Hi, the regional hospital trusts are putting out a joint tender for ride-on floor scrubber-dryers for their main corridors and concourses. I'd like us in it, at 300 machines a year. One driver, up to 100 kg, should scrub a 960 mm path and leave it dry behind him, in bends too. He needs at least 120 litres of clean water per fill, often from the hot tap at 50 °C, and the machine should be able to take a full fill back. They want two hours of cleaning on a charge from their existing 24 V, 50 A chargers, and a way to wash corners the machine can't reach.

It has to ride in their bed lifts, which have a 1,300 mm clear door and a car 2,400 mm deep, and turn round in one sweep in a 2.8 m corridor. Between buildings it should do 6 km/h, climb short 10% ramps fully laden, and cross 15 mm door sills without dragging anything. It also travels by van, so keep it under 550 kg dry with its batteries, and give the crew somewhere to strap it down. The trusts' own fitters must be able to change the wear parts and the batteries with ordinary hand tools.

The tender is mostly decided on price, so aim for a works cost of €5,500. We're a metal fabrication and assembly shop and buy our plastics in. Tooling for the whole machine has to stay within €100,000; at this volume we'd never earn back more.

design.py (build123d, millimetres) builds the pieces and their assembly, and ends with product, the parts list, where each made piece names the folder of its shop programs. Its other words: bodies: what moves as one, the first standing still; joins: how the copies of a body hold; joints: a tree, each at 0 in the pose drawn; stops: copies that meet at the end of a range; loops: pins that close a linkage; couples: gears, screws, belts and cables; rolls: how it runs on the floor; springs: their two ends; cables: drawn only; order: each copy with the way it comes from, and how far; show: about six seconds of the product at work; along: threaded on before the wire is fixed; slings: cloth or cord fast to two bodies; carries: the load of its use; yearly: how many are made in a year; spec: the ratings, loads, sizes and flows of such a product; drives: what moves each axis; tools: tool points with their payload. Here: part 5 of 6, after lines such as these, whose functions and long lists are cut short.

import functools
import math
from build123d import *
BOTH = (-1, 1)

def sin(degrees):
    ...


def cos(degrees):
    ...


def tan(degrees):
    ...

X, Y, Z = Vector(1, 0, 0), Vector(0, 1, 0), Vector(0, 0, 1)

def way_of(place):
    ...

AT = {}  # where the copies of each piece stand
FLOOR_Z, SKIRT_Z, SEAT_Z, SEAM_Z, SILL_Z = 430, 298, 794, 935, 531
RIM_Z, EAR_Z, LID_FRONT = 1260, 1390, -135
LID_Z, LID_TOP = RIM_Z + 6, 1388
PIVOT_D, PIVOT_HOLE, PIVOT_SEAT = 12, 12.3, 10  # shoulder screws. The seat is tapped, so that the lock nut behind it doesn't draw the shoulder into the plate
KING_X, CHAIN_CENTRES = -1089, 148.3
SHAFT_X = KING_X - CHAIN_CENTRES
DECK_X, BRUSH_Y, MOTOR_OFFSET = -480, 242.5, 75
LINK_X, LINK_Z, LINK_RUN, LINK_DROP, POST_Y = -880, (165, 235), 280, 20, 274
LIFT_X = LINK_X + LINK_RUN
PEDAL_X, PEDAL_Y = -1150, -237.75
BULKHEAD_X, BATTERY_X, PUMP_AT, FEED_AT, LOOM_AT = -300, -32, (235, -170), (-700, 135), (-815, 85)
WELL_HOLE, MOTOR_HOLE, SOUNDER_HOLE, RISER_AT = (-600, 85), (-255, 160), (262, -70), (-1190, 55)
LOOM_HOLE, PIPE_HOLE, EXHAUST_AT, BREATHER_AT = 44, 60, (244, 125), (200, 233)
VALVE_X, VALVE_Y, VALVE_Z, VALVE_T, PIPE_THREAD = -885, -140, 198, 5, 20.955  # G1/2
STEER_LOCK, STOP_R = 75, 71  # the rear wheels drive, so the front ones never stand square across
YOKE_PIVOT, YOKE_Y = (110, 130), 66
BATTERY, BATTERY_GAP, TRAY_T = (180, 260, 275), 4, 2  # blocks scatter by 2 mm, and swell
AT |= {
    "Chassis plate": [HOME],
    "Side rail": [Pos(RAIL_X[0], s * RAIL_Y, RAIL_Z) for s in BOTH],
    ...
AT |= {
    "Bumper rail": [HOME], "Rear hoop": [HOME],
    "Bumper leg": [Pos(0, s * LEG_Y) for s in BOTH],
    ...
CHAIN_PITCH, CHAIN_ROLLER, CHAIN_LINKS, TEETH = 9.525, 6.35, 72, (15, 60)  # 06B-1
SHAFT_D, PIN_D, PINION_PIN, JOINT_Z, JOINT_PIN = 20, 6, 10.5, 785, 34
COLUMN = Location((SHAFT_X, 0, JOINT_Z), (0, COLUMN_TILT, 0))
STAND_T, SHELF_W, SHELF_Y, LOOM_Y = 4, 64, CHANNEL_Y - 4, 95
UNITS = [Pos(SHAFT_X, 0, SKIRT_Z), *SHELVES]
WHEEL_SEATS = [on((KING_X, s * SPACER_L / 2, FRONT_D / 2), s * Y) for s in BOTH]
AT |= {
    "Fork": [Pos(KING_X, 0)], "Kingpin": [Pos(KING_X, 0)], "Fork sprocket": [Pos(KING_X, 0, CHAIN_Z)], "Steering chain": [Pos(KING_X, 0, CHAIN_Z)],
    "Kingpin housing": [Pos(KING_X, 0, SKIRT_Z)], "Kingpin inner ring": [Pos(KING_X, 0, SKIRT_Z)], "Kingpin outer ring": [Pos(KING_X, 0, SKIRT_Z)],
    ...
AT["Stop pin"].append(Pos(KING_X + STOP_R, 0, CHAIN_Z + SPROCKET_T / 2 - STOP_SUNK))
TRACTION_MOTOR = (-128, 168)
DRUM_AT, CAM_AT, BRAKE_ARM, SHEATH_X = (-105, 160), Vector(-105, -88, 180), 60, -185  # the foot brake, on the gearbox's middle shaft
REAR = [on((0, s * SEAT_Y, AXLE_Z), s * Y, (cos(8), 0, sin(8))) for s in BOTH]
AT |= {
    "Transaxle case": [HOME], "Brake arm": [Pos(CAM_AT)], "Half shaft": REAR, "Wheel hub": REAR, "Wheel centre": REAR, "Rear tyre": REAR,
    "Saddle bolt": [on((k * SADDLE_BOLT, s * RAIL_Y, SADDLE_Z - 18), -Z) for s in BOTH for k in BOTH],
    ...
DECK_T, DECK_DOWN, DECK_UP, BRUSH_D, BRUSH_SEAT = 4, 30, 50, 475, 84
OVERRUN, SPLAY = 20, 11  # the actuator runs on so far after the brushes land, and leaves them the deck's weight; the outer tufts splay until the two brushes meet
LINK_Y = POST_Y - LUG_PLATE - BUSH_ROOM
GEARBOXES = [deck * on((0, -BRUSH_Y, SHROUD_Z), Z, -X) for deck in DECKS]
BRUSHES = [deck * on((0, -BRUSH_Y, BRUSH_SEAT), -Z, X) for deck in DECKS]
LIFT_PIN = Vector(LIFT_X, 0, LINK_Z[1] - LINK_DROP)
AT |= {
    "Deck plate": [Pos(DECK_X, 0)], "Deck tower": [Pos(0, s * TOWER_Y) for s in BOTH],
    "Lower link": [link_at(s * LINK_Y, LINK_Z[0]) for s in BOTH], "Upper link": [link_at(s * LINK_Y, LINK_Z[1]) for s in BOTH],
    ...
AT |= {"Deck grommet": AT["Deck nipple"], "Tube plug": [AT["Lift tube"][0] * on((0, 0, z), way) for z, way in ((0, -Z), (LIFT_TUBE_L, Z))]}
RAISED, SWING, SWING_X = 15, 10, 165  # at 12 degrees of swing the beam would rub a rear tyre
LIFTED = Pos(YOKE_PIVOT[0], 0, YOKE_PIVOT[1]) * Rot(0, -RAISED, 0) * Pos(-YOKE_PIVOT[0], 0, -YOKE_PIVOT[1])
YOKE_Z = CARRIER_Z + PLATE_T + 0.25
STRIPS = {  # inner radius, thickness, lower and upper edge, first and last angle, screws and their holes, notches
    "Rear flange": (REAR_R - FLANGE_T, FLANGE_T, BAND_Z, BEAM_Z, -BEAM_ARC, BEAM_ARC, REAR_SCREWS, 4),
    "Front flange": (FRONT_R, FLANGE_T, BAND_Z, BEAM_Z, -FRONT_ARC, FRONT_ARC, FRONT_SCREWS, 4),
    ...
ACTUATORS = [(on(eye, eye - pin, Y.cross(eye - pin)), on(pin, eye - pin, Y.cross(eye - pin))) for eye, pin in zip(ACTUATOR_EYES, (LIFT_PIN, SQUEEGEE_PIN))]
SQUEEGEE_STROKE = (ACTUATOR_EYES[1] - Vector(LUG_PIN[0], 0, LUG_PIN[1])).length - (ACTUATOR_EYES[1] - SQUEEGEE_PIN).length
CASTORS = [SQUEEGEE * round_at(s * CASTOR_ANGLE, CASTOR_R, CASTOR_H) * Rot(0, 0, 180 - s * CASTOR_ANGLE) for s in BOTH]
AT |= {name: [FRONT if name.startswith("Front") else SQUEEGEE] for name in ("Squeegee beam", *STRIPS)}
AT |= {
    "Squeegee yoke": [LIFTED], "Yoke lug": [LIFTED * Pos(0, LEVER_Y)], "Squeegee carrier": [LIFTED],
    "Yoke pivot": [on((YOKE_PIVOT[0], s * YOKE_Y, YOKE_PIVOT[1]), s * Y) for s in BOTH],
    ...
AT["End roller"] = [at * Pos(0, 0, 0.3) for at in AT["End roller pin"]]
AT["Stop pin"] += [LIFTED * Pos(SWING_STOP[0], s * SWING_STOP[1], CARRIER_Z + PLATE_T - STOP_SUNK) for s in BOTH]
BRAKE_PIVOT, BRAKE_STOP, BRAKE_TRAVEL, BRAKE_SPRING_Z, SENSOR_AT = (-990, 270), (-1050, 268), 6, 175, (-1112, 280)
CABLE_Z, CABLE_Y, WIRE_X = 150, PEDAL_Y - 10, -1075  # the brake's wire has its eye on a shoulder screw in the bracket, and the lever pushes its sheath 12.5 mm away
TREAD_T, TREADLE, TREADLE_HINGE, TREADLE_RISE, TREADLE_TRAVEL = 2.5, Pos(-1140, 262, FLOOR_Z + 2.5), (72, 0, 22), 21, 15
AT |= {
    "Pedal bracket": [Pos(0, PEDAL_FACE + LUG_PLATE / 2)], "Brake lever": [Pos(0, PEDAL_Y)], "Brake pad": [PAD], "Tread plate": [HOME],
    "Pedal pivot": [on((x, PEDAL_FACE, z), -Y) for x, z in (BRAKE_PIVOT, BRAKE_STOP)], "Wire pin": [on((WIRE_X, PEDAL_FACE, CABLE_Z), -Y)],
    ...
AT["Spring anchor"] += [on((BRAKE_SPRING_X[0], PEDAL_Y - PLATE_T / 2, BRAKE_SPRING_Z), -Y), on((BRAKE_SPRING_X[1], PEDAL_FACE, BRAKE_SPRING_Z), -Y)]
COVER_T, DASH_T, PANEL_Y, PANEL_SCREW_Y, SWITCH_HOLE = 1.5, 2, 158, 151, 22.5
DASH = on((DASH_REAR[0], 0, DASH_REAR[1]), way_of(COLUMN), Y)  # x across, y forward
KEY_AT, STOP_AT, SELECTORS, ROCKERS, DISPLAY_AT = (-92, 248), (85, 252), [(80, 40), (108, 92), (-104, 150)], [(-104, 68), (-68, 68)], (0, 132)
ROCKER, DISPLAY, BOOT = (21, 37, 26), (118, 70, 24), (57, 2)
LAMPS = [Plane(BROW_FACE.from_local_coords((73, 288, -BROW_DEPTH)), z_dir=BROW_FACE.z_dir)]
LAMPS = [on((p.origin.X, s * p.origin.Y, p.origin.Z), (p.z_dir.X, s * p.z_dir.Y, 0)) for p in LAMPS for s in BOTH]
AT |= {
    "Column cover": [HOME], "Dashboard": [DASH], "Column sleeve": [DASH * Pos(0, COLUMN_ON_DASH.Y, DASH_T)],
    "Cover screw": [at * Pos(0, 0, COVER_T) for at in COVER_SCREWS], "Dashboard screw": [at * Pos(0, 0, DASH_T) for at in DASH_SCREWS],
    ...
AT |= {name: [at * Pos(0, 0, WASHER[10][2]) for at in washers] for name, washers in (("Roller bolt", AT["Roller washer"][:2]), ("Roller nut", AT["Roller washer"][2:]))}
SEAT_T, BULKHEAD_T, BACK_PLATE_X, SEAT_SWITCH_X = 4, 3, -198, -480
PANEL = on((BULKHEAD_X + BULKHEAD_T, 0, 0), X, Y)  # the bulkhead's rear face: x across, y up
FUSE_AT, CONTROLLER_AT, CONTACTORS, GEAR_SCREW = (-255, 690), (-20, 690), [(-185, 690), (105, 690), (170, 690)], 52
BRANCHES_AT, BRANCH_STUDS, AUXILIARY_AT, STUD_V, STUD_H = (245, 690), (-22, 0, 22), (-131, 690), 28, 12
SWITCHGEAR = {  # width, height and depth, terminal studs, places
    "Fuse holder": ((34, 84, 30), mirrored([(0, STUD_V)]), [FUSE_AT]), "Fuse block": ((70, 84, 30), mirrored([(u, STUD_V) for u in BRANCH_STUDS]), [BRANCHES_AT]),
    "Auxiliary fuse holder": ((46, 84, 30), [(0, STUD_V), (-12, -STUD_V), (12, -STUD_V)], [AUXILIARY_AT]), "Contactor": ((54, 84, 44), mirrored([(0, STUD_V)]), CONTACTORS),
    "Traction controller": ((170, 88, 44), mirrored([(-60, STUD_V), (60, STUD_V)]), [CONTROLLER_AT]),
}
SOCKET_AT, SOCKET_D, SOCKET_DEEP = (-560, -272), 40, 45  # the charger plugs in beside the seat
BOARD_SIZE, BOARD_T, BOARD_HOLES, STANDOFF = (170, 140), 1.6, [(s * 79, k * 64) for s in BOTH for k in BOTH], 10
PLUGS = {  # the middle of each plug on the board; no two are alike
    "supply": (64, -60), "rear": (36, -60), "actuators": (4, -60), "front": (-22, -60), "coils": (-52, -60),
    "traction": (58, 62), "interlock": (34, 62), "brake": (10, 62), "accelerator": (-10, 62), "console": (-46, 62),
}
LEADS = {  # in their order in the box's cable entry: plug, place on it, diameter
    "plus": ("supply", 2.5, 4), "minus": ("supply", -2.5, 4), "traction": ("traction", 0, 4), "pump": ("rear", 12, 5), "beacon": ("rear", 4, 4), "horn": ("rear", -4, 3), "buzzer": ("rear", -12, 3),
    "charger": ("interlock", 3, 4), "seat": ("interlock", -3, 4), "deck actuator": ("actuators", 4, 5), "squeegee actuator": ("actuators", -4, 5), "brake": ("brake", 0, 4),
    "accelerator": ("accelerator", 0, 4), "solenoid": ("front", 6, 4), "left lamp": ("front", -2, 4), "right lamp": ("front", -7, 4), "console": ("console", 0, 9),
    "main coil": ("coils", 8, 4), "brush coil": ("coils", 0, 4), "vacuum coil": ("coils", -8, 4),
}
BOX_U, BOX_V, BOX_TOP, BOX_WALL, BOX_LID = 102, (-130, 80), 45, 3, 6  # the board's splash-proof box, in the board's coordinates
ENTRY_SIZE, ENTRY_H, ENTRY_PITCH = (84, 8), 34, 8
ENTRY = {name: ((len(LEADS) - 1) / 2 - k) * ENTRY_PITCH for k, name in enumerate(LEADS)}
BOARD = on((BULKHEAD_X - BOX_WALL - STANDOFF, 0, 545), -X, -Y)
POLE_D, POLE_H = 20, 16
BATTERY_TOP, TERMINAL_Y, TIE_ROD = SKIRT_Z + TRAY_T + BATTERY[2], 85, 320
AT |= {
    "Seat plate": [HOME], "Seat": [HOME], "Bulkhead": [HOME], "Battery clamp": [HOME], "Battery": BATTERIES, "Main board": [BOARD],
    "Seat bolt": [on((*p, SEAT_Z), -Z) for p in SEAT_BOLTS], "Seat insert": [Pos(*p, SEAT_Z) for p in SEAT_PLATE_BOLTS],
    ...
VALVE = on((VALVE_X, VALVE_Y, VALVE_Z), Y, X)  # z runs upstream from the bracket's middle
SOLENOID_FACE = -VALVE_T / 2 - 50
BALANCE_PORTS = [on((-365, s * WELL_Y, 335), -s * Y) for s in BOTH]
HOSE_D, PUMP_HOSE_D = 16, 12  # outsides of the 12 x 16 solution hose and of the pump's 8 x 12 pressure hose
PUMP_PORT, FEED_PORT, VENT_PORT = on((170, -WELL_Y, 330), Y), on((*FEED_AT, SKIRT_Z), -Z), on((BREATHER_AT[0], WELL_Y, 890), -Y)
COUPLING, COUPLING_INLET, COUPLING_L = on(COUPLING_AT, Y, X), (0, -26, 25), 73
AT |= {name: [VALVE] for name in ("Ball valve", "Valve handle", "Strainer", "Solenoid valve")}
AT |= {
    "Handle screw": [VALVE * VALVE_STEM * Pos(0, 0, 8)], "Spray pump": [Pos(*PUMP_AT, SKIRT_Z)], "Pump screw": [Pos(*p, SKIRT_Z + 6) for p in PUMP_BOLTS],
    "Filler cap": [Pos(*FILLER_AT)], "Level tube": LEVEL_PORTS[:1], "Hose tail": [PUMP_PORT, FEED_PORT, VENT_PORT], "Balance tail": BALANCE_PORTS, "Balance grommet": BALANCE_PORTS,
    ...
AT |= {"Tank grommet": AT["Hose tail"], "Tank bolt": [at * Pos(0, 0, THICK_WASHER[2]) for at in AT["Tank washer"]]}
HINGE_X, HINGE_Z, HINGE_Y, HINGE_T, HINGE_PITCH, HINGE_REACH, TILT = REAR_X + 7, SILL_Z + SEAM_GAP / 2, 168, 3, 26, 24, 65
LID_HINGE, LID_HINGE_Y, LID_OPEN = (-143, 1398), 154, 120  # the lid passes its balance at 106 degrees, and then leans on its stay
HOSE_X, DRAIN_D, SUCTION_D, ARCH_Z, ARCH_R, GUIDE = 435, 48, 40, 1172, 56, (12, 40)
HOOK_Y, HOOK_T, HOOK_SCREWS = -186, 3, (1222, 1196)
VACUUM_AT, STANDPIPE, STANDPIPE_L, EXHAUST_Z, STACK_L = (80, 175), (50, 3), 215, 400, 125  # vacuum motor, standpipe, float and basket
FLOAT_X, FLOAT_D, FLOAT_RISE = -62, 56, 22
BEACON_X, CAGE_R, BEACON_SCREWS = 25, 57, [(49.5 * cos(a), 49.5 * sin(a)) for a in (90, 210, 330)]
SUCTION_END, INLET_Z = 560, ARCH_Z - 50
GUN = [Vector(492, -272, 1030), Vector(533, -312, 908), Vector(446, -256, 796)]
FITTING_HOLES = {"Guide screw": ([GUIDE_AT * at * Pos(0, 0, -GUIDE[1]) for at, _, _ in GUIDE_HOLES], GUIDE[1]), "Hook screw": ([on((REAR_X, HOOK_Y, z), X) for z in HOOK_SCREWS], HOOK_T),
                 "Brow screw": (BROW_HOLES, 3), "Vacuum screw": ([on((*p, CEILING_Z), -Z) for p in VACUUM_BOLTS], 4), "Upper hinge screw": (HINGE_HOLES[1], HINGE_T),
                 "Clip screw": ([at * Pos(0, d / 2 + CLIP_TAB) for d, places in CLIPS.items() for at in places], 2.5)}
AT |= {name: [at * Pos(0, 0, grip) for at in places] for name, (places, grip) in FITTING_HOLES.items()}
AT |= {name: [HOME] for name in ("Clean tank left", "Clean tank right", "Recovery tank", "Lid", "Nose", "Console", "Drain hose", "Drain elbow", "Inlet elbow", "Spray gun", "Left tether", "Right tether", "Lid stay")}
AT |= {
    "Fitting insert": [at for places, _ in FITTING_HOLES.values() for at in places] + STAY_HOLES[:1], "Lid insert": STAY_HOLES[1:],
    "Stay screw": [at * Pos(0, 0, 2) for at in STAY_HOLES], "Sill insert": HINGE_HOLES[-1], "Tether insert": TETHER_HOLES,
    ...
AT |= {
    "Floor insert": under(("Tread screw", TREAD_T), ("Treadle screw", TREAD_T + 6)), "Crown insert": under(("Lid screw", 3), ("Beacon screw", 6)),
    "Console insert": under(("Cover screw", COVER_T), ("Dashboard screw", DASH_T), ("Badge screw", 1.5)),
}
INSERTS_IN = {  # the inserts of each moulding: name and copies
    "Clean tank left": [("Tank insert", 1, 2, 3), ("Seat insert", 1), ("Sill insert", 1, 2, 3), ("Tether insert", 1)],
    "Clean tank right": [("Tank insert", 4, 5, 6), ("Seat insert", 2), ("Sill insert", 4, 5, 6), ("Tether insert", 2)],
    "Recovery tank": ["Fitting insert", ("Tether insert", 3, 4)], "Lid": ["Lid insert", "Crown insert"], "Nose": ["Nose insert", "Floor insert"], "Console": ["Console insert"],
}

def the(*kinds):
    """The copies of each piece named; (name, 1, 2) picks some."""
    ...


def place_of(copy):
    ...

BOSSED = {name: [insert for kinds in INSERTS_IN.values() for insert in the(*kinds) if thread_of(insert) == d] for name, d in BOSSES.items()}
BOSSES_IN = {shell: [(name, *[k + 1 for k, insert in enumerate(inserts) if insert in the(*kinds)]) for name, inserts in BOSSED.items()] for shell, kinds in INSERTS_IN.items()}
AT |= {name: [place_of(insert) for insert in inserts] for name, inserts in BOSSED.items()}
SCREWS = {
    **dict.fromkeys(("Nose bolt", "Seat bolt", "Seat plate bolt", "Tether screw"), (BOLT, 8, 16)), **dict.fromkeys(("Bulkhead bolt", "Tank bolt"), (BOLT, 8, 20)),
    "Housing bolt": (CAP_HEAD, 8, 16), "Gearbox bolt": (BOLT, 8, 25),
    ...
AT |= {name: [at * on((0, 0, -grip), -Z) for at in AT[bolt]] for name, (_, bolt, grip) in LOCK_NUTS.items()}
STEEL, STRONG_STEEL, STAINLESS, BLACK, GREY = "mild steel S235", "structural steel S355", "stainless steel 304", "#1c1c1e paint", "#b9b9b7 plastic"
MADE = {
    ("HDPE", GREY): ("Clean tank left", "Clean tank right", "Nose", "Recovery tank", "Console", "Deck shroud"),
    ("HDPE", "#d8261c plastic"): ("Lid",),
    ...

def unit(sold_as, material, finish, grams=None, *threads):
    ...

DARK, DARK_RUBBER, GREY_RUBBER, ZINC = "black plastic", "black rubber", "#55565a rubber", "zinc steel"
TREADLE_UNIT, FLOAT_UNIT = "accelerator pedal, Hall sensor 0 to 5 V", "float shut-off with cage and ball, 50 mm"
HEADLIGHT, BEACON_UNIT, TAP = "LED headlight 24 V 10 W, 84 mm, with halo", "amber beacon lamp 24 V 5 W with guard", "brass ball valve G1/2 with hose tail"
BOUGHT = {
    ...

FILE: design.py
    "Drain clip": unit("screw-on hose clip 48 mm", "PA6", DARK), "Suction clip": unit("screw-on hose clip 40 mm", "PA6", DARK),
    "Spray gun": unit("brass spray gun with trigger, 8 mm hose", "brass", "nickel", 330),
    "Mouth seal": unit("push-on edge seal with closed-cell EPDM sponge, 1800 long", "foam", DARK_RUBBER), "Debris basket": unit("stainless strainer basket 124 x 170", STAINLESS, "stainless steel", 260),
    "Vacuum motor": unit("two-stage bypass vacuum motor 24 V 550 W, 15 kPa", "aluminium", "aluminium", 2400),
    "Float cage": unit(FLOAT_UNIT, "PVC", DARK), "Float ball": unit(FLOAT_UNIT, "PP", "white plastic", 14),
    "Beacon base": unit(BEACON_UNIT, "ABS", "#e8e8e8 plastic", 130), "Beacon lens": unit(BEACON_UNIT, "PC", "#f08a10 plastic", 60), "Beacon cage": unit(BEACON_UNIT, "steel", "chrome", 70),
}
PIECES = {name: {"folder": name.lower().replace(" ", "_").replace("-", "_"), "material": material, "finish": finish} for (material, finish), names in MADE.items() for name in names} | BOUGHT


# ---------------------------------------------------------------- bodies, joins and joints
def xyz(vector):
    return [round(c, 4) for c in Vector(vector)]


def joined(how, base, *kinds):
    return [[copy, base, how] for copy in the(*kinds)]


def paired(how, kind, other):
    return [[a, b, how] for a, b in zip(the(kind), the(other))]


def hinge(name, parent, at, axis, span=None, **more):
    return {"name": name, "type": "hinge", "on": parent, "moves": name, "at": xyz(at), "axis": xyz(axis), **({"range": span} if span else {}), **more}


def spins(name, parent, place, **more):
    return hinge(name, parent, place.position, way_of(place), **more)


def slide(name, parent, at, axis, span, **more):
    return hinge(name, parent, at, axis, span, **more) | {"type": "slide"}


def pin(a, b, at, axis=Y):
    return {"between": [a, b], "at": xyz(at), "axis": xyz(axis)}


SIDES = {"left": 1, "right": 2}
ROLLERS = {f"{kind.lower()} {k + 1}": (f"{kind}-{k + 1}", body, at) for kind, body in (("Corner roller", "frame"), ("Deck roller", "deck"), ("End roller", "squeegee")) for k, at in enumerate(AT[kind])}
BODIES = {
    "frame": [],
    "steering wheel": the("Steering wheel", "Wheel core", "Wheel pin", "Steering column", ("Joint yoke", 2), ("Spring pin", 3), ("Bearing unit ring", 3, 4), ("Bearing set screw", 3, 4)),
    "joint cross": the("Joint cross"),
    "steering shaft": the("Steering shaft", "Steering pinion", ("Joint yoke", 1), ("Spring pin", 1, 2), ("Bearing unit ring", 1, 2), ("Bearing set screw", 1, 2)),
    "fork": the("Fork", "Kingpin", "Fork sprocket", ("Stop pin", 3), "Kingpin inner ring", "Kingpin washer", "Kingpin nut", "Axle bolt", "Axle nut", "Axle spacer", "Wheel inner ring"),
    "lift frame": the("Upper link", ("Link bush", 5, 6, 7, 8), "Lift tube", "Lift lever", "Tube plug"),
    "deck": the("Deck plate", "Deck tower", ("Link pivot", 5, 6, 7, 8), ("Link nut", 5, 6, 7, 8), "Brush gearmotor", "Gearbox bolt", "Gearbox nut", "Deck shroud", "Splash skirt", "Skirt strap", "Skirt screw",
                "Shroud knob", "Shroud sleeve", "Deck rivet nut", "Skirt insert", "Deck grommet", "Deck nipple", "Deck roller pin", "Deck roller washer", "Deck roller nut"),
    "squeegee yoke": the("Squeegee yoke", "Yoke lug", "Yoke pivot", "Yoke nut", "Swing pivot", "Swing nut", ("Spring anchor", 1, 2)),
    "squeegee": the("Squeegee carrier", "Squeegee beam", *STRIPS, "Strap latch", "Suction spigot", "Squeegee cuff", "Carrier stud", "Stud nut", "Pitch nut", "Pitch washer",
                    "Squeegee knob", "Blade screw", "Castor bracket", "Bracket knob", "Castor head", "Castor nut", "Castor knob", "End roller pin", ("Spring anchor", 3, 4), ("Stop pin", 4, 5)),
    "brake pedal": the("Brake lever", "Brake pad", "Pad screw", ("Spring anchor", 5), "Cable stop"),
    "brake arm": the("Brake arm"),
    "accelerator": the("Accelerator treadle"),
    "tank": the("Recovery tank", *BOSSES_IN["Recovery tank"], *INSERTS_IN["Recovery tank"], *FITTING_HOLES, ("Tether screw", 3, 4), ("Stay screw", 1), "Lid stay", "Hinge moving leaf", "Lid hinge leaf", "Drain hose", "Drain elbow", "Drain cuff", "Drain clip", "Suction hose",
                "Inlet elbow", "Suction clip", "Hose guide", "Hose hook", "Mouth seal", "Debris basket", "Vacuum motor", "Exhaust hose", "Standpipe", ("Pipe seal", 1), "Float cage", "Drain spigot", "Worm clip"),
    "lid": the("Lid", *BOSSES_IN["Lid"], "Lid insert", "Crown insert", ("Stay screw", 2), "Lid hinge flap", "Lid screw", "Beacon base", "Beacon lens", "Beacon cage", "Beacon screw"),
    "float": the("Float ball"),
    "spray gun": the("Spray gun"),
    **{name: [copy] for name, (copy, _, _) in ROLLERS.items()},
}
JOINS = [
    *joined("weld", "Chassis plate-1", "Side rail", "Cross rail", "Fork beam", "Link post", "Squeegee hanger", "Actuator bracket", ("Stop pin", 1, 2), "Battery tray", "Pedal bracket"),
    *joined("weld", "Chassis plate-1", "Actuator cheek", "Post brace", "Coupling tab"), *paired("weld", "Jack post", "Side rail"), *paired("weld", "Post brace", "Jack post"),
    *paired("weld", "Axle bracket", "Side rail"), *paired("weld", "Tie-down loop", "Side rail"),
    *[join for k in (1, 2) for tube, sleeve in (("Side rail", "Rail sleeve"), ("Bumper leg", "Leg sleeve")) for join in joined("weld", f"{tube}-{k}", (sleeve, 2 * k - 1, 2 * k))],
    *joined("crimp", "Stand side-1", ("Stand rivet nut", 1, 2, 3)), *joined("crimp", "Stand side-2", ("Stand rivet nut", 4, 5, 6)), *joined("crimp", "Deck plate-1", "Deck rivet nut"),
    *joined("rests", "Battery tray-1", "Battery"), *joined("crimp", "Bulkhead-1", "Seat rivet nut"), *joined("press", "Bulkhead-1", "Edge trim"), *joined("press", "Board box-1", "Cable entry"),
    *[[boot, holder, "press"] for boot, holder in zip(the("Stud boot"), [copy for name, (_, studs, _) in SWITCHGEAR.items() for copy in the(name) for _ in studs])],
    *[[boot, f"Battery-{k // 2 + 1}", "press"] for k, boot in enumerate(the("Pole boot"))],
    *[[bush, the("Lower link", "Upper link")[k // 2], "press"] for k, bush in enumerate(the("Link bush"))], *paired("press", "Yoke bush", "Squeegee hanger"),
    *joined("weld", "Bumper rail-1", "Bumper leg", "Ball end"), *joined("weld", "Bumper bar-1", "Bumper leg"), *joined("weld", "Rear hoop-1", "Hoop foot"),
    *joined("weld", "Kingpin-1", "Fork", "Fork sprocket"), *joined("weld", "Fork sprocket-1", ("Stop pin", 3)),
    *joined("weld", "Stand side-1", "Stand base", "Bearing shelf"), *joined("weld", "Stand side-2", "Stand base", "Bearing shelf"),
    *joined("press", "Steering shaft-1", ("Spring pin", 1, 2)), *joined("press", "Steering column-1", ("Spring pin", 3), "Wheel pin"),
    *joined("press", "Front wheel-1", ("Wheel outer ring", 1, 2)), *joined("press", "Front wheel-2", ("Wheel outer ring", 3, 4)),
    *paired("overmould", "Rear tyre", "Wheel centre"), *paired("press", "Hub cap", "Wheel centre"),
    *joined("weld", "Deck plate-1", "Deck tower"), *joined("weld", "Lift tube-1", "Upper link", "Lift lever"), *joined("press", "Lift tube-1", "Tube plug"),
    *joined("press", "Deck plate-1", "Deck grommet"), *paired("press", "Deck nipple", "Deck grommet"), *paired("press", "Hose tail", "Tank grommet"), *paired("press", "Balance tail", "Balance grommet"),
    *joined("press", "Chassis plate-1", ("Cable grommet", 1), "Loom grommet", "Breather grommet", ("Pipe seal", 2)), *joined("press", "Stand base-1", ("Cable grommet", 2)), *paired("press", ("Cable grommet", 3, 4, 5), "Bearing shelf"),
    *joined("weld", "Squeegee yoke-1", "Yoke lug"), *joined("weld", "Squeegee carrier-1", ("Stop pin", 4, 5)), *joined("weld", "Squeegee beam-1", "Suction spigot", "Rear flange", "Front flange"),
    # The squeegee's flanges are stitch-welded, 25 mm in every 150, so that the beam stays flat
    *joined("weld", "Rear flange-1", "Front flange"), *joined("weld", "Long blade strap-1", ("Strap guard", 1)), *joined("weld", "Short blade strap-1", ("Strap guard", 2)),
    *joined("weld", "Strap latch-1", "Long blade strap", "Short blade strap"), *joined("press", "Suction spigot-1", "Squeegee cuff"),
    *joined("weld", "Dashboard-1", "Column sleeve"), *joined("snap", "Dashboard-1", "Rocker switch", "Display"),
    *joined("snap", "Nose-1", "Headlight"), *paired("glue", "Headlight lens", "Headlight"), *paired("glue", "Headlight halo", "Headlight"), *joined("glue", "Beacon base-1", "Beacon lens"),
    *joined("press", "Clean tank left-1", ("Tank grommet", 1), ("Balance grommet", 1), ("Tank pad", 1, 2, 3), ("Drain plug", 1), "Filler cap", "Level tube"),
    *joined("press", "Clean tank right-1", ("Tank grommet", 2, 3), ("Balance grommet", 2), ("Tank pad", 4, 5, 6), ("Drain plug", 2)),
    *joined("press", "Recovery tank-1", "Mouth seal", "Inlet elbow", ("Pipe seal", 1)), *joined("press", "Vacuum motor-1", "Exhaust hose"), *joined("press", "Exhaust stack-1", ("Pipe seal", 2)),
    *joined("press", "Standpipe-1", ("Pipe seal", 1)), *joined("glue", "Standpipe-1", "Float cage"), *joined("press", "Inlet elbow-1", "Debris basket"),
    *joined("weld", "Recovery tank-1", "Drain spigot"), *joined("press", "Drain spigot-1", "Drain elbow"), *joined("clamp", "Drain elbow-1", "Worm clip"),
    *joined("clamp", "Drain hose-1", "Drain clip"), *joined("clamp", "Suction hose-1", "Suction clip"),
    # The knurled inserts are pressed hot into blind bosses, so no water reaches them
    *[join for shell, kinds in BOSSES_IN.items() for join in joined("weld", f"{shell}-1", *kinds)],
    *[[insert, boss, "press"] for name, inserts in BOSSED.items() for insert, boss in zip(inserts, the(name))],
    *joined("press", "Deck shroud-1", ("Skirt insert", *range(1, 6))), *joined("press", "Deck shroud-2", ("Skirt insert", *range(6, 11))),
    *joined("glue", "Drain hose-1", "Drain elbow", "Drain cuff"), *joined("glue", "Suction hose-1", "Inlet elbow"),
    *joined("tie", "Left tether-1", ("Tether screw", 1, 3)), *joined("tie", "Right tether-1", ("Tether screw", 2, 4)), *joined("tie", "Lid stay-1", "Stay screw"),
]
TURNS = STEER_LOCK * TEETH[1] / TEETH[0]
JOINTS = [
    spins("steering wheel", "frame", COLUMN, span=[-TURNS, TURNS]),
    hinge("joint cross", "steering wheel", COLUMN.position, Plane(COLUMN).x_dir),
    hinge("steering shaft", "frame", (SHAFT_X, 0, SKIRT_Z), Z),
    hinge("fork", "frame", (KING_X, 0, SKIRT_Z), Z),
    hinge("lift frame", "frame", (LINK_X, 0, LINK_Z[1]), Y),
    hinge("deck", "lift frame", LIFT_PIN, Y),
    hinge("squeegee yoke", "frame", (YOKE_PIVOT[0], 0, YOKE_PIVOT[1]), Y),
    spins("squeegee", "squeegee yoke", LIFTED * Pos(SWING_X, 0, YOKE_Z), span=[-SWING, SWING], after={"squeegee lift": SQUEEGEE_STROKE}),
    hinge("brake pedal", "frame", (BRAKE_PIVOT[0], PEDAL_Y, BRAKE_PIVOT[1]), -Y, [0, BRAKE_TRAVEL]),
    hinge("brake arm", "frame", CAM_AT, -Y),
    hinge("accelerator", "frame", AT["Accelerator treadle"][0].position, -Y, [0, TREADLE_TRAVEL]),
    hinge("tank", "frame", (HINGE_X, 0, HINGE_Z), Y, [0, TILT], holds_by="hand"),
    hinge("lid", "tank", (LID_HINGE[0], 0, LID_HINGE[1]), -Y, [0, LID_OPEN], holds_by="hand"),
    slide("float", "tank", AT["Float ball"][0].position, Z, [0, FLOAT_RISE], holds_by="load"),
    hinge("spray gun", "tank", GUN[0], X, slack=True, holds_by="hand"),
    *[spins(name, body, at) for name, (_, body, at) in ROLLERS.items()],
]
LOOPS, DRIVES = [pin("joint cross", "steering shaft", COLUMN.position + Y * 15.5)], []
for hand, k in SIDES.items():
    BODIES |= {
        f"{hand} front wheel": the(("Front wheel", k), ("Wheel outer ring", 2 * k - 1, 2 * k)),
        f"{hand} rear wheel": the(*[(name, k) for name in ("Half shaft", "Wheel key", "Wheel hub", "Hub washer", "Hub bolt", "Wheel centre", "Rear tyre", "Hub cap")], ("Wheel bolt", *range(4 * k - 3, 4 * k + 1))),
        f"{hand} brush": the(*[(name, k) for name in ("Brush shaft", "Brush key", "Brush hub", "Brush", "Brush plate")], ("Brush magnet", 3 * k - 2, 3 * k - 1, 3 * k), ("Hub washer", k + 2), ("Hub bolt", k + 2)),
        f"{hand} link": the(("Lower link", k), ("Link bush", 2 * k - 1, 2 * k)), f"{hand} castor": the(("Castor fork", k)), f"{hand} castor wheel": the(("Castor wheel", k)),
    }
    JOINS += [join for how, base in (("glue", "Brush hub"), ("magnet", "Brush plate")) for join in joined(how, f"{base}-{k}", ("Brush magnet", 3 * k - 2, 3 * k - 1, 3 * k))]
    JOINTS += [
        hinge(f"{hand} front wheel", "fork", WHEEL_SEATS[k - 1].position, -Y), hinge(f"{hand} rear wheel", "frame", REAR[k - 1].position, -Y),
        hinge(f"{hand} link", "frame", AT["Lower link"][k - 1].position, Y), hinge(f"{hand} brush", "deck", BRUSHES[k - 1].position, Z),
        spins(f"{hand} castor", "squeegee", CASTORS[k - 1], holds_by="load"), spins(f"{hand} castor wheel", f"{hand} castor", AT["Castor wheel"][k - 1]),
    ]
    LOOPS += [pin(f"{hand} link", "deck", (LIFT_X, BOTH[k - 1] * LINK_Y, LINK_Z[0] - LINK_DROP))]
    DRIVES += [{"joint": f"{hand} rear wheel", "by": ["Transaxle case-1", f"Half shaft-{k}"], "rated": 37, "peak": 100, "speed": 660, "brake": True,
                "with": f"{'right' if k == 1 else 'left'} rear wheel"},
               {"joint": f"{hand} brush", "by": [f"Brush gearmotor-{k}", f"Brush shaft-{k}"], "rated": 22, "peak": 45, "speed": 1080}]

for k, (tool, lever, span) in enumerate((("deck", "lift frame", [-DECK_UP, DECK_DOWN + OVERRUN]), ("squeegee", "squeegee yoke", [0, SQUEEGEE_STROKE + OVERRUN / 2]))):
    eye, rod = ACTUATORS[k]
    BODIES |= {f"{tool} actuator": the(("Actuator housing", k + 1)), f"{tool} lift": the(("Actuator rod", k + 1), ("Rod pin", k + 1), ("Rod nut", k + 1))}
    JOINTS += [hinge(f"{tool} actuator", "frame", eye.position, Y), slide(f"{tool} lift", f"{tool} actuator", rod.position, -way_of(rod), span)]
    LOOPS += [pin(f"{tool} lift", lever, rod.position)]
    DRIVES += [{"joint": f"{tool} lift", "by": the(("Actuator housing", k + 1), ("Actuator rod", k + 1)), "rated": 1500, "peak": 1500, "speed": 20, "brake": True}]

def route(d, body, *points):
    """Stops along straight runs through the points, with bends of 3.3 diameters between them."""
    points = [Vector(p) for p in points]
    ways = [(b - a).normalized() for a, b in zip(points, points[1:])]
    stops = [(points[0], ways[0])]
    for point, a, b in zip(points[1:], ways, ways[1:]):
        reach = 3.3 * d * tan(a.get_angle(b) / 2)
        stops += [(point - a * reach, a), (point + b * reach, b)]
    return [[body, xyz(point), xyz(way)] for point, way in [*stops, (points[-1], ways[-1])]]


def cable(d, finish, *runs):
    """Each run is a body and the points that the cable follows on it."""
    return {"d": d, "finish": finish, "through": [stop for body, *points in runs for stop in route(d, body, *points)]}


def spot(place, *local):
    return (place * Pos(*local)).position


def pole(x, y):
    return Vector(BATTERY_X + x * (BATTERY[0] + BATTERY_GAP) / 2, math.copysign((BATTERY[1] + BATTERY_GAP) / 2 + (abs(y) - 1.5) * 2 * TERMINAL_Y, y), BATTERY_TOP + POLE_H)


def stud(centre, u, v, deep=56):
    return spot(PANEL, centre[0] + u, centre[1] + v, deep)


def strap(d, finish, a, b, way, reach):
    """A short link between two terminals that both look that way."""
    level = max(a.dot(way), b.dot(way)) + reach
    return cable(d, finish, ("frame", a, a + way * (level - a.dot(way)), b + way * (level - b.dot(way)), b))


def lead(name, z, *onward, then=(), finish=DARK_RUBBER):
    """From its plug on the main board, through the cable entry in the bottom of the box, and down to that height."""
    plug, offset, d = LEADS[name]
    u, v = PLUGS[plug][0] + offset, PLUGS[plug][1]
    entry = spot(BOARD, ENTRY[name], BOX_V[0] + 25, ENTRY_H)
    return cable(d, finish, ("frame", spot(BOARD, u, v, BOARD_T), spot(BOARD, u, v, ENTRY_H), entry, (entry.X, entry.Y, z), *onward), *then)


def behind(name, y, z, *onward, x=-270, **more):
    """From the main board through a window of the bulkhead."""
    return lead(name, z, (spot(BOARD, 0, 0, ENTRY_H).X, y, z), (x, y, z), *onward, **more)


def under_floor(name, lane, z, *onward):
    """From the main board down through the well's floor, and forward under the chassis."""
    x, y = WELL_HOLE[0] + lane[0], WELL_HOLE[1] + lane[1]
    return lead(name, 378, (x, y, 378), (x, y, z), *onward)


def into_nose(name, lane, *onward):
    x, y = LOOM_AT[0] - lane[0], LOOM_AT[1] + lane[1]
    return under_floor(name, lane, 266, (x, y, 266), (x, y, 385), *onward)


def coil(turns):
    """The spray hose: a bunch of close turns over the hoop, and open turns up to the hook."""
    heights = [COIL_Z[0] + 11 * k / 4 for k in range(4 * 7)]
    heights += [heights[-1] + (COIL_Z[1] - heights[-1]) * (k + 1) / (4 * turns) for k in range(4 * turns)]
    rises = [b - a for a, b in zip(heights, heights[1:])]
    return [["frame" if z < HINGE_Z else "tank", xyz((COIL_AT[0] + COIL_R * sin(90 * k), COIL_AT[1] - COIL_R * cos(90 * k), z)),
             xyz(Vector(cos(90 * k), sin(90 * k), rise / (COIL_R * math.pi / 2)).normalized())] for k, (z, rise) in enumerate(zip(heights, rises))]


def hank(turns):
    """Its last turns hang on the hook."""
    x, z, r = HANK
    return [["tank", xyz((x + 9.5 * k / 4, HOOK_Y + r * sin(90 * k), z - r * cos(90 * k))), xyz((0.04, cos(90 * k), sin(90 * k)))] for k in range(1, 4 * turns - 1)]


RED, ORANGE, BRAIDED = "#b3201a rubber", "#f4581e plastic", "#9a8f80 plastic"
COIL_AT, COIL_R, COIL_Z, HANK = (468, -195), 44, (300, 990), (420, 1075, 45)
MAIN, BRUSH_SWITCH, VACUUM_SWITCH = CONTACTORS
FUSED, LIVE, MINUS = stud(FUSE_AT, 0, 28, 42), stud(MAIN, 0, -28), stud(CONTROLLER_AT, 60, -28)
BRANCHES = [stud(BRANCHES_AT, u, 28, 42) for u in BRANCH_STUDS]
AUXILIARY, CONTROL, CHARGE = [stud(AUXILIARY_AT, *p, 42) for p in SWITCHGEAR["Auxiliary fuse holder"][1]]
SOCKET_PINS = [spot(AT["Charge socket"][0], *p, -SOCKET_DEEP) for p in ((-9, -4), (9, -4), (0, 10))]
MOTOR_TOPS = [spot(at, 0, -MOTOR_OFFSET, 292) for at in GEARBOXES]
DISPLAY_BACK = [spot(DASH, DISPLAY_AT[0] + u, DISPLAY_AT[1] - 24, DASH_T - DISPLAY[2]) for u in (-50, -40, -30, -20, 20, 30, 40, 10, 52)]
DASH_BACKS = [*[spot(at, 0, 0, -ROCKER[2]) for at in AT["Rocker switch"]], *[spot(at, 0, 0, -38) for at in AT["Selector switch"] + AT["Horn button"]]]
TAILS = [spot(at, 0, 0, 26) for at in [*BALANCE_PORTS, PUMP_PORT, FEED_PORT, *AT["Deck nipple"], VENT_PORT]]
OUTLETS = [spot(VALVE, 32, 0, SOLENOID_FACE - z) for z in (30, 8)]
PUMP = AT["Spray pump"][0]
DOWN_COLUMN = -way_of(COLUMN)
WIRE_END = CAM_AT + Z * BRAKE_ARM
SHEATH = [(-975, CABLE_Y, CABLE_Z), (-940, -244, CABLE_Z), (-865, -244, 275), (-780, -244, 275), (-720, CAM_AT.Y, 275), (-420, CAM_AT.Y, 275), (-385, CAM_AT.Y, WIRE_END.Z), (SHEATH_X + 4, CAM_AT.Y, WIRE_END.Z)]


def through_hinge(d, finish, y, frame, tank):
    """Up to the tilting tank, in a loop that passes close to its hinges."""
    return cable(d, finish, ("frame", *frame, (190, y, 650), (190, y, 520), (275, y, 520), (275, y, 545)), ("tank", (275, y, 700), (275, y, 820), *tank))


# Supply: four 6 V blocks in series, 24 V 200 Ah, through the 150 A fuse (113 A with all motors at their rating). Every post and stud has a rubber boot.
#   A 25 mm2 link leads on to the auxiliary fuses: 50 A for the charge socket's 10 mm2 pair, and 15 A for the main board's 2.5 mm2 pair
# 24 V power rail: main contactor (150 A), 25 mm2. Its coil is fed through the key switch, the stop button, the seat switch and the charge socket's interlock, so each of them cuts all drives.
#   traction motor 1000 W (42 A, peak 110 A) and its brake: traction controller, 16 mm2 pair and a two-core lead
#   the controller's RUN input is fed through the brake sensor, past the chip: a pressed pedal or a broken lead stops the motor and lets the spring brake fall in. The pedal's cable works the drum brake.
#   brush motors 2 x 550 W (23 A each): brush contactor.  Vacuum motor 550 W (23 A): vacuum contactor.  Each of the three has a 30 A fuse in the fuse block, and a 6 mm2 pair
# 24 V control rail: main board, with a 2 A fuse for the key's chain, and one of 5 A for each actuator, the pump, and the other loads together
#   deck and squeegee actuators (3.4 A each): two reversing relays each.  Solenoid, spray pump, lamps, beacon, horn, reversing buzzer and contactor coils: one low-side switch each
#   the relays' coils and the 5 V regulator are fed through the key switch and the stop button, so either of them also stops all of these
# 5 V rail: regulator on the main board, 40 mA
#   controller chip; inputs from the accelerator, the brake sensor and the console's switches (console loom); speed demand to the traction controller
CABLES = [
    strap(10, DARK_RUBBER, pole(-1, -2), pole(1, -2), Z, 40), strap(10, DARK_RUBBER, pole(1, -1), pole(1, 1), Z, 40), strap(10, DARK_RUBBER, pole(1, 2), pole(-1, 2), Z, 40),
    cable(10, RED, ("frame", pole(-1, -1), pole(-1, -1) + Z * 71, stud(FUSE_AT, 0, -28, 130), stud(FUSE_AT, 0, -28, 42))),
    cable(10, DARK_RUBBER, ("frame", pole(-1, 1), pole(-1, 1) + Z * 71, MINUS + X * 60, MINUS)),
    strap(10, RED, FUSED, stud(MAIN, 0, 28), X, 38), strap(10, RED, LIVE, stud(CONTROLLER_AT, -60, -28), X, 38),
    strap(10, RED, LIVE, stud(BRUSH_SWITCH, 0, 28), X, 62), strap(8, RED, stud(BRUSH_SWITCH, 0, 28), stud(VACUUM_SWITCH, 0, 28), X, 30),
    *[strap(8, RED, stud(switch, 0, -28), stud(BRANCHES_AT, u, -28, 42), X, reach) for switch, u, reach in zip((BRUSH_SWITCH, BRUSH_SWITCH, VACUUM_SWITCH), BRANCH_STUDS, (44, 56, 30))],
    strap(10, RED, FUSED, AUXILIARY, X, 66),
    *[cable(8, finish, ("frame", source, source + X * 34, (-226, y, 586), (-400, y, 586), (pin.X, pin.Y, 640), pin))
      for finish, source, y, pin in zip((RED, DARK_RUBBER), (CHARGE, MINUS), (-196, -184), SOCKET_PINS)],
    *[cable(8, finish, ("frame", stud(CONTROLLER_AT, u, 28), stud(CONTROLLER_AT, u, 28, 95), (-222, MOTOR_HOLE[1] + v, 640), (MOTOR_HOLE[0], MOTOR_HOLE[1] + v, 560),
                        (MOTOR_HOLE[0], MOTOR_HOLE[1] + v, 262), (-190, MOTOR_HOLE[1] + v, 234), (TRACTION_MOTOR[0] - 20, MOTOR_HOLE[1] + v, 234))) for finish, u, v in ((RED, -60, -10), (DARK_RUBBER, 60, 0))],
    cable(5, DARK_RUBBER, ("frame", stud(CONTROLLER_AT, 75, -44, 20), stud(CONTROLLER_AT, 75, -90, 20), (MOTOR_HOLE[0], MOTOR_HOLE[1] + 10, 480),
                           (MOTOR_HOLE[0], MOTOR_HOLE[1] + 10, 250), (-230, 256, TRACTION_MOTOR[1]), (TRACTION_MOTOR[0] - 48, 256, TRACTION_MOTOR[1]))),
    *[cable(6, finish, ("frame", source, source + X * 26, (-215, s * 150 + v, 600), (-250, s * 150 + v, 560), (-350, s * 150 + v, 560)), ("deck", top + Vector(0, v, 40), top + Y * v))
      for s, top, branch in zip(BOTH, MOTOR_TOPS, BRANCHES) for finish, source, v in ((RED, branch, -12), (DARK_RUBBER, MINUS, 12))],
    *[through_hinge(6, finish, y, (source, source + X * 80, (-100, y, 650)), ((VACUUM_AT[0] + 48, y, 820),)) for finish, source, y in ((RED, BRANCHES[2], 183), (DARK_RUBBER, MINUS, 167))],

    behind("plus", CONTROL.Y, 396, CONTROL + X * 30, CONTROL, x=CONTROL.X + 30, finish=RED),
    behind("minus", -131, 391, (-225, -131, 620), MINUS + Vector(30, 0, -42), MINUS + X * 30, MINUS, x=-225),
    *[behind(name, centre[0] + u, z, stud(centre, u, -42, 27)) for name, z, centre, u in (("main coil", 356, MAIN, -18), ("brush coil", 391, BRUSH_SWITCH, 18), ("vacuum coil", 396, VACUUM_SWITCH, 18))],
    behind("traction", -120, 386, (-270, -120, 540), stud(CONTROLLER_AT, -40, -85, 27), stud(CONTROLLER_AT, -40, -44, 27)),
    behind("pump", -225, 381, (-250, -284, 420), (170, -284, 420), (170, -120, 420), spot(PUMP, 0, 40, 122), spot(PUMP, 0, 40, 71)),
    *[behind(name, y, z, (-250, -290, z), (159, -290, z), (159, SOUNDER_HOLE[1] + 2 * s, z), (SOUNDER_HOLE[0], SOUNDER_HOLE[1] + 2 * s, z), (SOUNDER_HOLE[0], SOUNDER_HOLE[1] + 2 * s, 272), spot(at, 12, -22 * s, -20))
      for name, y, z, s, at in zip(("horn", "buzzer"), (-190, -180), (371, 366), BOTH, AT["Horn"] + AT["Reversing buzzer"])],
    behind("squeegee actuator", 225, 368, (-250, 284, 480), (165, 284, 480), (165, 76, 480), (264, 76, 480), (264, 76, 410),
           then=[("squeegee actuator", spot(ACTUATORS[1][0], 38, 45, -80), spot(ACTUATORS[1][0], 38, 18.5, -80))]),
    lead("deck actuator", 390, (-440, 0, 390), then=[("deck actuator", spot(ACTUATORS[0][0], 85, 0, -80), spot(ACTUATORS[0][0], 56.5, 0, -80))]),
    *[lead(name, 390, (-390, -ENTRY[name], 390), (-390, -ENTRY[name], 700), (top.X, top.Y, 700), top) for name, top in (("seat", Vector(SEAT_SWITCH_X, 0, SEAT_Z + SEAT_T)), ("charger", SOCKET_PINS[2]))],
    under_floor("solenoid", (8, -12), 280, (-800, 73, 280), (-830, VALVE_Y + SOLENOID_FACE - 20, 280), (VALVE_X, VALVE_Y + SOLENOID_FACE - 20, 280), spot(VALVE, 0, -54, SOLENOID_FACE - 20)),
    under_floor("brake", (0, -14), 274, (-800, 71, 274), (-890, -60, 274), (-915, -100, 236), (-960, -183, 236), (SENSOR_AT[0], -183, 236), (SENSOR_AT[0], -183, SENSOR_AT[1]), spot(AT["Brake sensor"][0], 0, 0, 36)),
    into_nose("accelerator", (0, 13), (-1000, 262, 385), (-1173, 262, 385), (-1173, 262, FLOOR_Z + TREAD_T)),
    *[into_nose(name, lane, (-960, s * 170, 370), (-1280, s * 170, 370), spot(at, 0, 0, -62) + Z * 50, spot(at, 0, 0, -62), spot(at, 0, 0, -42))
      for s, at, name, lane in zip(BOTH, LAMPS, ("left lamp", "right lamp"), ((11, 7), (11, -2)))],
    into_nose("console", (-4, 0), (-1100, RISER_AT[1], 385), (*RISER_AT, 385), (*RISER_AT, 500), (SHAFT_X, LOOM_Y, 620), (SHAFT_X, LOOM_Y, JOINT_Z), spot(COLUMN, 0, LOOM_Y, 290),
              DISPLAY_BACK[-1] + DOWN_COLUMN * 34, DISPLAY_BACK[-1]),
    *[cable(3, DARK_RUBBER, ("frame", a, a + DOWN_COLUMN * 34, b + DOWN_COLUMN * 13, b)) for a, b in zip([DISPLAY_BACK[k] for k in (1, 2, 4, 5, 0, 7)], DASH_BACKS)],
    *[cable(3, DARK_RUBBER, ("frame", a, a + DOWN_COLUMN * 44, spot(at, 0, 0, -54), spot(at, 0, 0, -38))) for a, at in ((DISPLAY_BACK[3], AT["Key switch"][0]), (DISPLAY_BACK[6], AT["Stop button"][0]))],
    behind("beacon", -214, 376, (-240, -230, 600), (-140, -235, 650), (190, -235, 650), (190, -235, 520), (275, -235, 520), (275, -235, 545),
           then=[("tank", (275, -235, 700), (275, -235, 945), (-189, -235, 945), (-189, -30, 1100), (-189, 0, 1330), (-189, 0, 1364), (-172, 0, 1364)),
                 ("lid", (LID_FRONT - 6, 0, 1364), (BEACON_X, 0, 1364), (BEACON_X, 0, LID_TOP))]),

    cable(6, DARK_RUBBER, ("brake pedal", (BRAKE_PIVOT[0], CABLE_Y, CABLE_Z), (BRAKE_PIVOT[0] + 8, CABLE_Y, CABLE_Z)), ("frame", *SHEATH)),
    {"d": 2, "finish": "steel", "through": [
        ["frame", [WIRE_X + PIVOT_D / 2, CABLE_Y, CABLE_Z], [1, 0, 0]], ["brake pedal", [BRAKE_PIVOT[0], CABLE_Y, CABLE_Z], [1, 0, 0]], *route(6, "frame", *SHEATH), ["brake arm", xyz(WIRE_END - X * 7.5), [1, 0, 0]]]},

    cable(40, BRAIDED, ("frame", TAILS[0], TAILS[1])),
    cable(HOSE_D, BRAIDED, ("frame", TAILS[3], (*FEED_AT, VALVE_Z), (VALVE_X, FEED_AT[1], VALVE_Z), spot(VALVE, 0, 0, 88))),
    cable(HOSE_D, BRAIDED, ("frame", OUTLETS[0], OUTLETS[0] + X * 50), ("deck", TAILS[4] + Vector(-70, 0, 55), TAILS[4] + Z * 55, TAILS[4])),
    cable(HOSE_D, BRAIDED, ("frame", OUTLETS[1], OUTLETS[1] + X * 50), ("deck", (-690, -130, 130), (-690, -60, 120), (-690, 120, 120), TAILS[5] + Vector(-105, 0, 55), TAILS[5] + Z * 55, TAILS[5])),
    cable(HOSE_D, BRAIDED, ("frame", TAILS[2], (TAILS[2].X, -90, TAILS[2].Z), (TAILS[2].X, -90, SKIRT_Z + 165), spot(PUMP, -18, -34, 165), spot(PUMP, -18, -34, 90))),
    cable(HOSE_D, BRAIDED, ("frame", TAILS[6], (*BREATHER_AT, TAILS[6].Z), (*BREATHER_AT, 275))),
    cable(PUMP_HOSE_D, BRAIDED, ("frame", spot(PUMP, 18, -34, 90), spot(PUMP, 18, -34, 142), spot(COUPLING, *COUPLING_INLET) + Z * 102, spot(COUPLING, *COUPLING_INLET))),
    {"d": 8, "finish": ORANGE, "through": [
        *route(8, "frame", spot(COUPLING, 0, 0, COUPLING_L), spot(COUPLING, 0, 0, COUPLING_L + 36), (375, COIL_AT[1] - COIL_R, 266), (430, COIL_AT[1] - COIL_R, 296)), *coil(12), *hank(4)]},
    {"d": 8, "finish": ORANGE, "through": [hank(4)[-1], *route(8, "spray gun", GUN[0] + (GUN[0] - GUN[1]).normalized() * 12, GUN[0])]},  # the gun hangs on its end
    {"d": SUCTION_D, "finish": DARK, "through": [  # its bow is the slack for lowering and swinging the squeegee
        ["squeegee", xyz(spot(AT["Squeegee cuff"][0], 0, 0, 24)), xyz(way_of(LIFTED))], ["frame", [398, -32, 300], [0.45, -0.65, 0.6]], ["frame", [460, -100, 366], [0.7, -0.25, 0.67]],
        ["frame", [498, -66, 448], [-0.15, 0.65, 0.75]], ["tank", [HOSE_X, 0, SUCTION_END], [0, 0, 1]]]},
]


# ---------------------------------------------------------------- order of assembly
def put(way, travel, *kinds):
    return [{"put": the(*kinds), "from": xyz(way), "travel": travel}]


def led(kind, *path):
    """Each copy comes in along a path, given from its place outward; y is away from the machine's middle."""
    return [{"put": [copy], "path": [xyz((move.X, move.Y * math.copysign(1, place_of(copy).position.Y), move.Z)) for move in path]} for copy in the(kind)]


def fit(travel, *kinds, way=Z, then=None):
    """Each copy goes in along its own axis, after a move against `then`."""
    steps = {}
    for copy in the(*kinds):
        at = place_of(copy)
        steps.setdefault(tuple(xyz(Plane(at).from_local_coords(way) - at.position)), []).append(copy)
    return [{"put": batch, **({"path": [xyz(Vector(along) * travel), xyz(then)]} if then else {"from": list(along), "travel": travel})} for along, batch in steps.items()]


def screw(*kinds, then=None):
    return [step for kind in kinds for step in fit(SCREWS[kind if isinstance(kind, str) else kind[0]][2] + 3, kind, then=then)]


def first(*kinds):
    return [{"put": the(*kinds)}]


def laid(how, *kinds):
    return [{"put": the(*kinds), "in_place": how}]


def group(name, steps, *path):
    """Built aside, and then brought in; the path runs from its place outward."""
    return [{"group": name, "steps": steps}, {"put": [f"@{name}"], "path": [xyz(move) for move in path]}]


def front_wheel(k):
    out = BOTH[k - 1] * Y
    inner, outer = [[(ring, n) for ring in ("Wheel inner ring", "Wheel outer ring")] for n in (2 * k - 1, 2 * k)]
    return group(f"front wheel {k}", first(("Front wheel", k)) + put(-out, 40, *inner) + put(out, 70, ("Axle spacer", 2 * k)) + put(out, 40, *outer) + put(out, 40, ("Axle spacer", 4 * k - 3)), out * 40)


def shroud(k):
    pair, five, out = (2 * k - 1, 2 * k), range(5 * k - 4, 5 * k + 1), BOTH[k - 1] * Y
    return group(f"shroud {k}", first(("Deck shroud", k)) + fit(20, ("Skirt insert", *five)) + put(out, 60, ("Splash skirt", k)) + put(out, 60, ("Skirt strap", k))
                 + screw(("Skirt screw", *five)) + put(out, 100, ("Deck roller", *pair)) + fit(80, ("Deck roller pin", *pair)) + fit(16, ("Deck roller washer", *pair)) + fit(16, ("Deck roller nut", *pair))
                 + fit(125, ("Shroud sleeve", *pair)) + fit(135, ("Shroud knob", *pair)), Z * 14, out * 260)


def flank(name, k, ports, *fittings):
    return group(name.lower(), first(name) + fit(25, *BOSSES_IN[name]) + fit(40, ("Tank grommet", *ports), ("Balance grommet", k), ("Tank pad", 3 * k - 2, 3 * k - 1, 3 * k), ("Drain plug", k), *INSERTS_IN[name], *fittings)
                 + fit(20, ("Hose tail", *ports), ("Balance tail", k)), Z * 700)


UP_COLUMN, UP_SQUEEGEE, BACK_SQUEEGEE = way_of(COLUMN), way_of(LIFTED), Plane(LIFTED).x_dir
ORDER = [
    *first("Chassis plate"), *put(-Z, 60, "Side rail"), *fit(50, "Rail sleeve"), *put(-Z, 60, "Cross rail"), *put(-Z, 60, "Fork beam"),
    *put(-Z, 60, "Link post", "Axle bracket", "Squeegee hanger", ("Stop pin", 1, 2), "Jack post", "Pedal bracket"),
    *put(-Z, 60, "Tie-down loop"), *put(X, 100, "Post brace"), *put(Z, 60, "Actuator bracket", "Actuator cheek", "Coupling tab", "Battery tray"), *fit(20, "Yoke bush"),

    *group("transaxle", first("Transaxle case", "Half shaft", "Brake arm"), Z * -160), *screw("Saddle bolt"), *led("Saddle nut", Z * 20, Y * 80), *fit(20, "Wheel key", way=X), *fit(80, "Wheel hub"),
    *fit(20, ("Hub washer", 1, 2)), *screw(("Hub bolt", 1, 2)),
    *[step for k in (1, 2) for step in group(f"rear wheel {k}", first(("Wheel centre", k)) + laid("poured", ("Rear tyre", k)), BOTH[k - 1] * Y * 120)], *screw("Wheel bolt"), *fit(30, "Hub cap"),

    *group("kingpin housing", first("Kingpin housing") + put(-Z, 40, "Kingpin inner ring", "Kingpin outer ring"), Z * 50), *fit(10, "Housing washer"), *screw("Housing bolt"),
    *group("fork", first("Fork") + put(Z, 30, "Kingpin") + put(Z, 100, "Fork sprocket") + put(Z, 20, ("Stop pin", 3))
           + group("front wheels", first(("Axle spacer", 3)) + front_wheel(1) + front_wheel(2), Z * -170) + fit(270, "Axle bolt") + fit(40, "Axle nut"), Z * -200),
    *put(Z, 40, "Kingpin washer"), *put(Z, 40, "Kingpin nut"), *fit(40, ("Bearing unit housing", 1), ("Bearing unit ring", 1)), *screw(("Bearing bolt", 1, 2)), *fit(250, ("Bearing nut", 1, 2)),
    *group("steering shaft", first("Steering shaft") + put(-Z, 40, "Steering pinion") + fit(36, ("Spring pin", 1)), Z * -500), *fit(8, ("Bearing set screw", 1)), *laid("opened", "Steering chain"),
    *put(-Z, 300, "Brake lever"), *fit(32, "Pedal pivot", "Wire pin"), *led("Pedal nut", Y * -16, Z * -250), *led("Wire nut", Y * -16, Z * -250),
    *fit(12, ("Spring anchor", 5, 6), "Cable stop"), *fit(12, "Brake sensor"),
    *put(-Z, 40, ("Spring", 3)), *put(Z, 30, "Spray pump"), *screw("Pump screw"), *fit(25, "Spray coupling"), *fit(20, "Coupling nut"),
    *put(-Z, 40, "Horn", "Reversing buzzer"), *screw("Sounder screw"), *fit(20, ("Cable grommet", 1), "Loom grommet", "Breather grommet", ("Pipe seal", 2)), *put(Z, 60, "Exhaust stack"),

    *group("nose", first("Nose") + fit(25, *BOSSES_IN["Nose"]) + fit(20, "Nose insert", "Floor insert") + [step for k in (1, 2) for step in fit(60, ("Headlight", k), ("Headlight lens", k), ("Headlight halo", k))]
           + [step for k in (1, 2, 3, 4) for step in put(BOTH[k > 2] * Y, 120, ("Corner roller", k))] + fit(150, "Roller sleeve") + fit(10, "Roller washer")
           + screw("Roller bolt") + fit(20, "Roller nut"), Z * 600), *fit(200, "Nose bolt"),
    *group("bulkhead", first("Bulkhead") + fit(20, "Seat rivet nut", *SWITCHGEAR) + screw("Switchgear screw") + fit(60, "Switchgear nut") + fit(20, "Stud boot") + laid("opened", "Edge trim")
           + group("board box", first("Board box") + put(-Z, 20, "Cable entry"), X * -20) + fit(70, "Board standoff") + fit(60, "Main board") + screw("Board screw") + fit(20, "Box lid") + screw("Box screw"), Z * 60),
    *screw("Bulkhead bolt"), *fit(250, "Bulkhead nut"),
    *flank("Clean tank left", 1, (1,), "Filler cap", "Level tube"), *flank("Clean tank right", 2, (2, 3)), *fit(10, "Tank washer"), *fit(200, "Tank bolt"),

    *put(Z, 140, "Stand sleeve"), *put(Z, 130, "Tread plate"), *screw("Tread screw"),
    *group("accelerator", first("Accelerator base", "Accelerator treadle") + put(Y, 60, "Treadle spring"), Z * 30), *screw("Treadle screw"), *put(-Y, 70, "Brake pad"), *screw("Pad screw"),
    *group("stand", first("Stand base") + put(-Y, 20, ("Stand side", 1)) + put(Y, 20, "Bearing shelf") + put(Y, 20, ("Stand side", 2)) + fit(20, ("Cable grommet", 2, 3, 4, 5), "Stand rivet nut")
           + [step for k in (2, 3, 4) for step in put(Plane(UNITS[k - 1]).x_dir, 160, ("Bearing unit housing", k), ("Bearing unit ring", k)) + screw(("Bearing bolt", 2 * k - 1, 2 * k))]
           + fit(16, ("Bearing nut", *range(3, 9)), then=X * -160), Z * 360),
    *screw("Stand bolt"), *led("Stand nut", Z * -50, Y * 45, Z * -200), *group("universal joint", first("Joint yoke", "Joint cross"), Z * 22.5, X * -160), *put(UP_COLUMN, 300, "Steering column"),
    *fit(36, ("Spring pin", 2), then=X * 120), *fit(120, ("Spring pin", 3)), *fit(120, ("Bearing set screw", 2, 3, 4)),
    *group("console", first("Console") + fit(25, *BOSSES_IN["Console"]) + fit(20, "Console insert") + fit(20, "Badge plate") + screw("Badge screw"), Z * 820),
    *fit(45, "Console sleeve"), *fit(10, "Console washer"), *screw("Console screw"),
    *group("dashboard", first("Dashboard") + fit(20, "Column sleeve") + fit(50, "Rocker switch", "Display", "Selector switch", "Horn button") + fit(45, ("Switch nut", 1, 2, 3, 4)), UP_COLUMN * 190),
    *screw("Dashboard screw"), *put(UP_COLUMN, 60, "Steering wheel", "Wheel core"), *fit(80, "Wheel pin"),
    *group("column cover", first("Column cover") + fit(10, "Legend plate") + fit(50, "Key switch", "Stop button") + fit(45, ("Switch nut", 5, 6)), X * 70), *screw("Cover screw"),

    *group("lift frame", first("Lift tube") + put(Y, 270, "Lift lever") + put(-Y, 20, ("Upper link", 1)) + put(Y, 20, ("Upper link", 2)) + fit(20, "Tube plug", ("Link bush", 5, 6, 7, 8)), Z * -200),
    *[step for k in (1, 2) for step in group(f"lower link {k}", first(("Lower link", k)) + fit(20, ("Link bush", 2 * k - 1, 2 * k)), Z * -100)],
    *fit(32, ("Link pivot", 1, 2, 3, 4), then=Z * -150), *led(("Link nut", 1, 2, 3, 4), Y * 16, Z * -200),
    *group("valves", first("Valve bracket") + put(Y, 25, "Ball valve", "Valve handle") + screw("Handle screw") + fit(18, "Strainer", way=-Z) + fit(15, "Solenoid valve", way=-Z), Vector(-4, 0, -20), Z * -200), *screw("Valve screw"),
    *group("yoke", first("Squeegee yoke") + put(UP_SQUEEGEE, 20, "Yoke lug") + put(-UP_SQUEEGEE, 30, "Squeegee carrier") + put(UP_SQUEEGEE, 20, ("Stop pin", 4, 5)) + fit(32, "Swing pivot") + fit(100, "Swing nut")
           + fit(12, ("Spring anchor", 1, 2, 3, 4)) + put(BACK_SQUEEGEE, 40, ("Spring", 1, 2)), Z * -150), *fit(32, "Yoke pivot"), *led("Yoke nut", Y * -16, Z * 110, X * 400),
    *put(Z, 800, ("Actuator housing", 1), ("Actuator rod", 1)), *put(Z, 800, ("Actuator housing", 2), ("Actuator rod", 2)), *fit(83, "Actuator pivot", then=Z * 500), *led("Actuator nut", Y * 16, Z * 500),
    *[step for k, away in ((1, Z * -200), (2, X * 250)) for step in fit(48, ("Rod pin", k), then=away) + fit(30, ("Rod nut", k), then=away)],
    *group("deck", first("Deck plate") + put(Z, 30, "Deck tower") + fit(20, "Deck grommet", "Deck rivet nut") + fit(20, "Deck nipple")
           + put(Z, 40, ("Brush gearmotor", 1), ("Brush shaft", 1)) + put(Z, 40, ("Brush gearmotor", 2), ("Brush shaft", 2))
           + screw("Gearbox bolt") + fit(40, "Gearbox nut") + fit(8, "Brush key", way=X) + fit(30, "Brush hub") + fit(20, "Brush magnet", ("Hub washer", 3, 4)) + screw(("Hub bolt", 3, 4)), Z * -320),
    *fit(300, ("Link pivot", 5, 6, 7, 8)), *led(("Link nut", 5, 6, 7, 8), Y * -16, Vector(-190, 0, 15), Z * -260),

    *put(Z, 700, ("Battery", 1, 3)), *put(Z, 700, ("Battery", 2, 4)), *fit(30, "Pole boot"), *group("tie rods", first("Battery clamp") + put(Z, 330, "Clamp rod") + fit(30, ("Clamp nut", 3, 4)), Z * 500),
    *fit(50, ("Clamp nut", 1), then=Y * -700), *led(("Clamp nut", 2), Z * -25, Y * 45, X * 400),
    *group("seat", first("Seat plate") + fit(60, "Charge socket") + fit(50, "Socket nut") + put(Z, 30, "Seat") + screw("Seat bolt"), Z * 200), *fit(40, "Seat plate screw", then=X * -520), *screw("Seat plate bolt"),

    *group("tank", first("Recovery tank") + fit(25, *BOSSES_IN["Recovery tank"]) + fit(20, *INSERTS_IN["Recovery tank"]) + fit(320, ("Pipe seal", 1)) + fit(20, "Drain clip", "Suction clip") + screw("Clip screw")
           + put(-Z, 220, "Standpipe") + put(-Z, 40, "Vacuum motor") + screw("Vacuum screw") + led("Exhaust hose", X * 25, Z * -600)
           + put(Z, 160, "Float cage", "Float ball") + put(X, 50, "Hose guide", "Hose hook") + screw("Guide screw", "Hook screw") + put(X, 110, "Inlet elbow") + led("Debris basket", X * -35, Z * 200)
           + put(-Z, 20, "Drain spigot") + group("drain", first("Drain elbow") + put(Z, 25, "Worm clip"), Z * -35) + laid("threaded", "Suction hose") + laid("threaded", "Drain hose") + put(-Z, 20, "Drain cuff")
           + laid("opened", "Mouth seal") + laid("tied", "Left tether", "Right tether") + screw(("Tether screw", 3, 4)) + screw(("Stay screw", 1)), Z * 800),
    *[step for k in (1, 2) for step in put(X, 30, ("Hinge fixed leaf", k), ("Hinge moving leaf", k))], *screw("Lower hinge screw", "Upper hinge screw", ("Tether screw", 1, 2)),
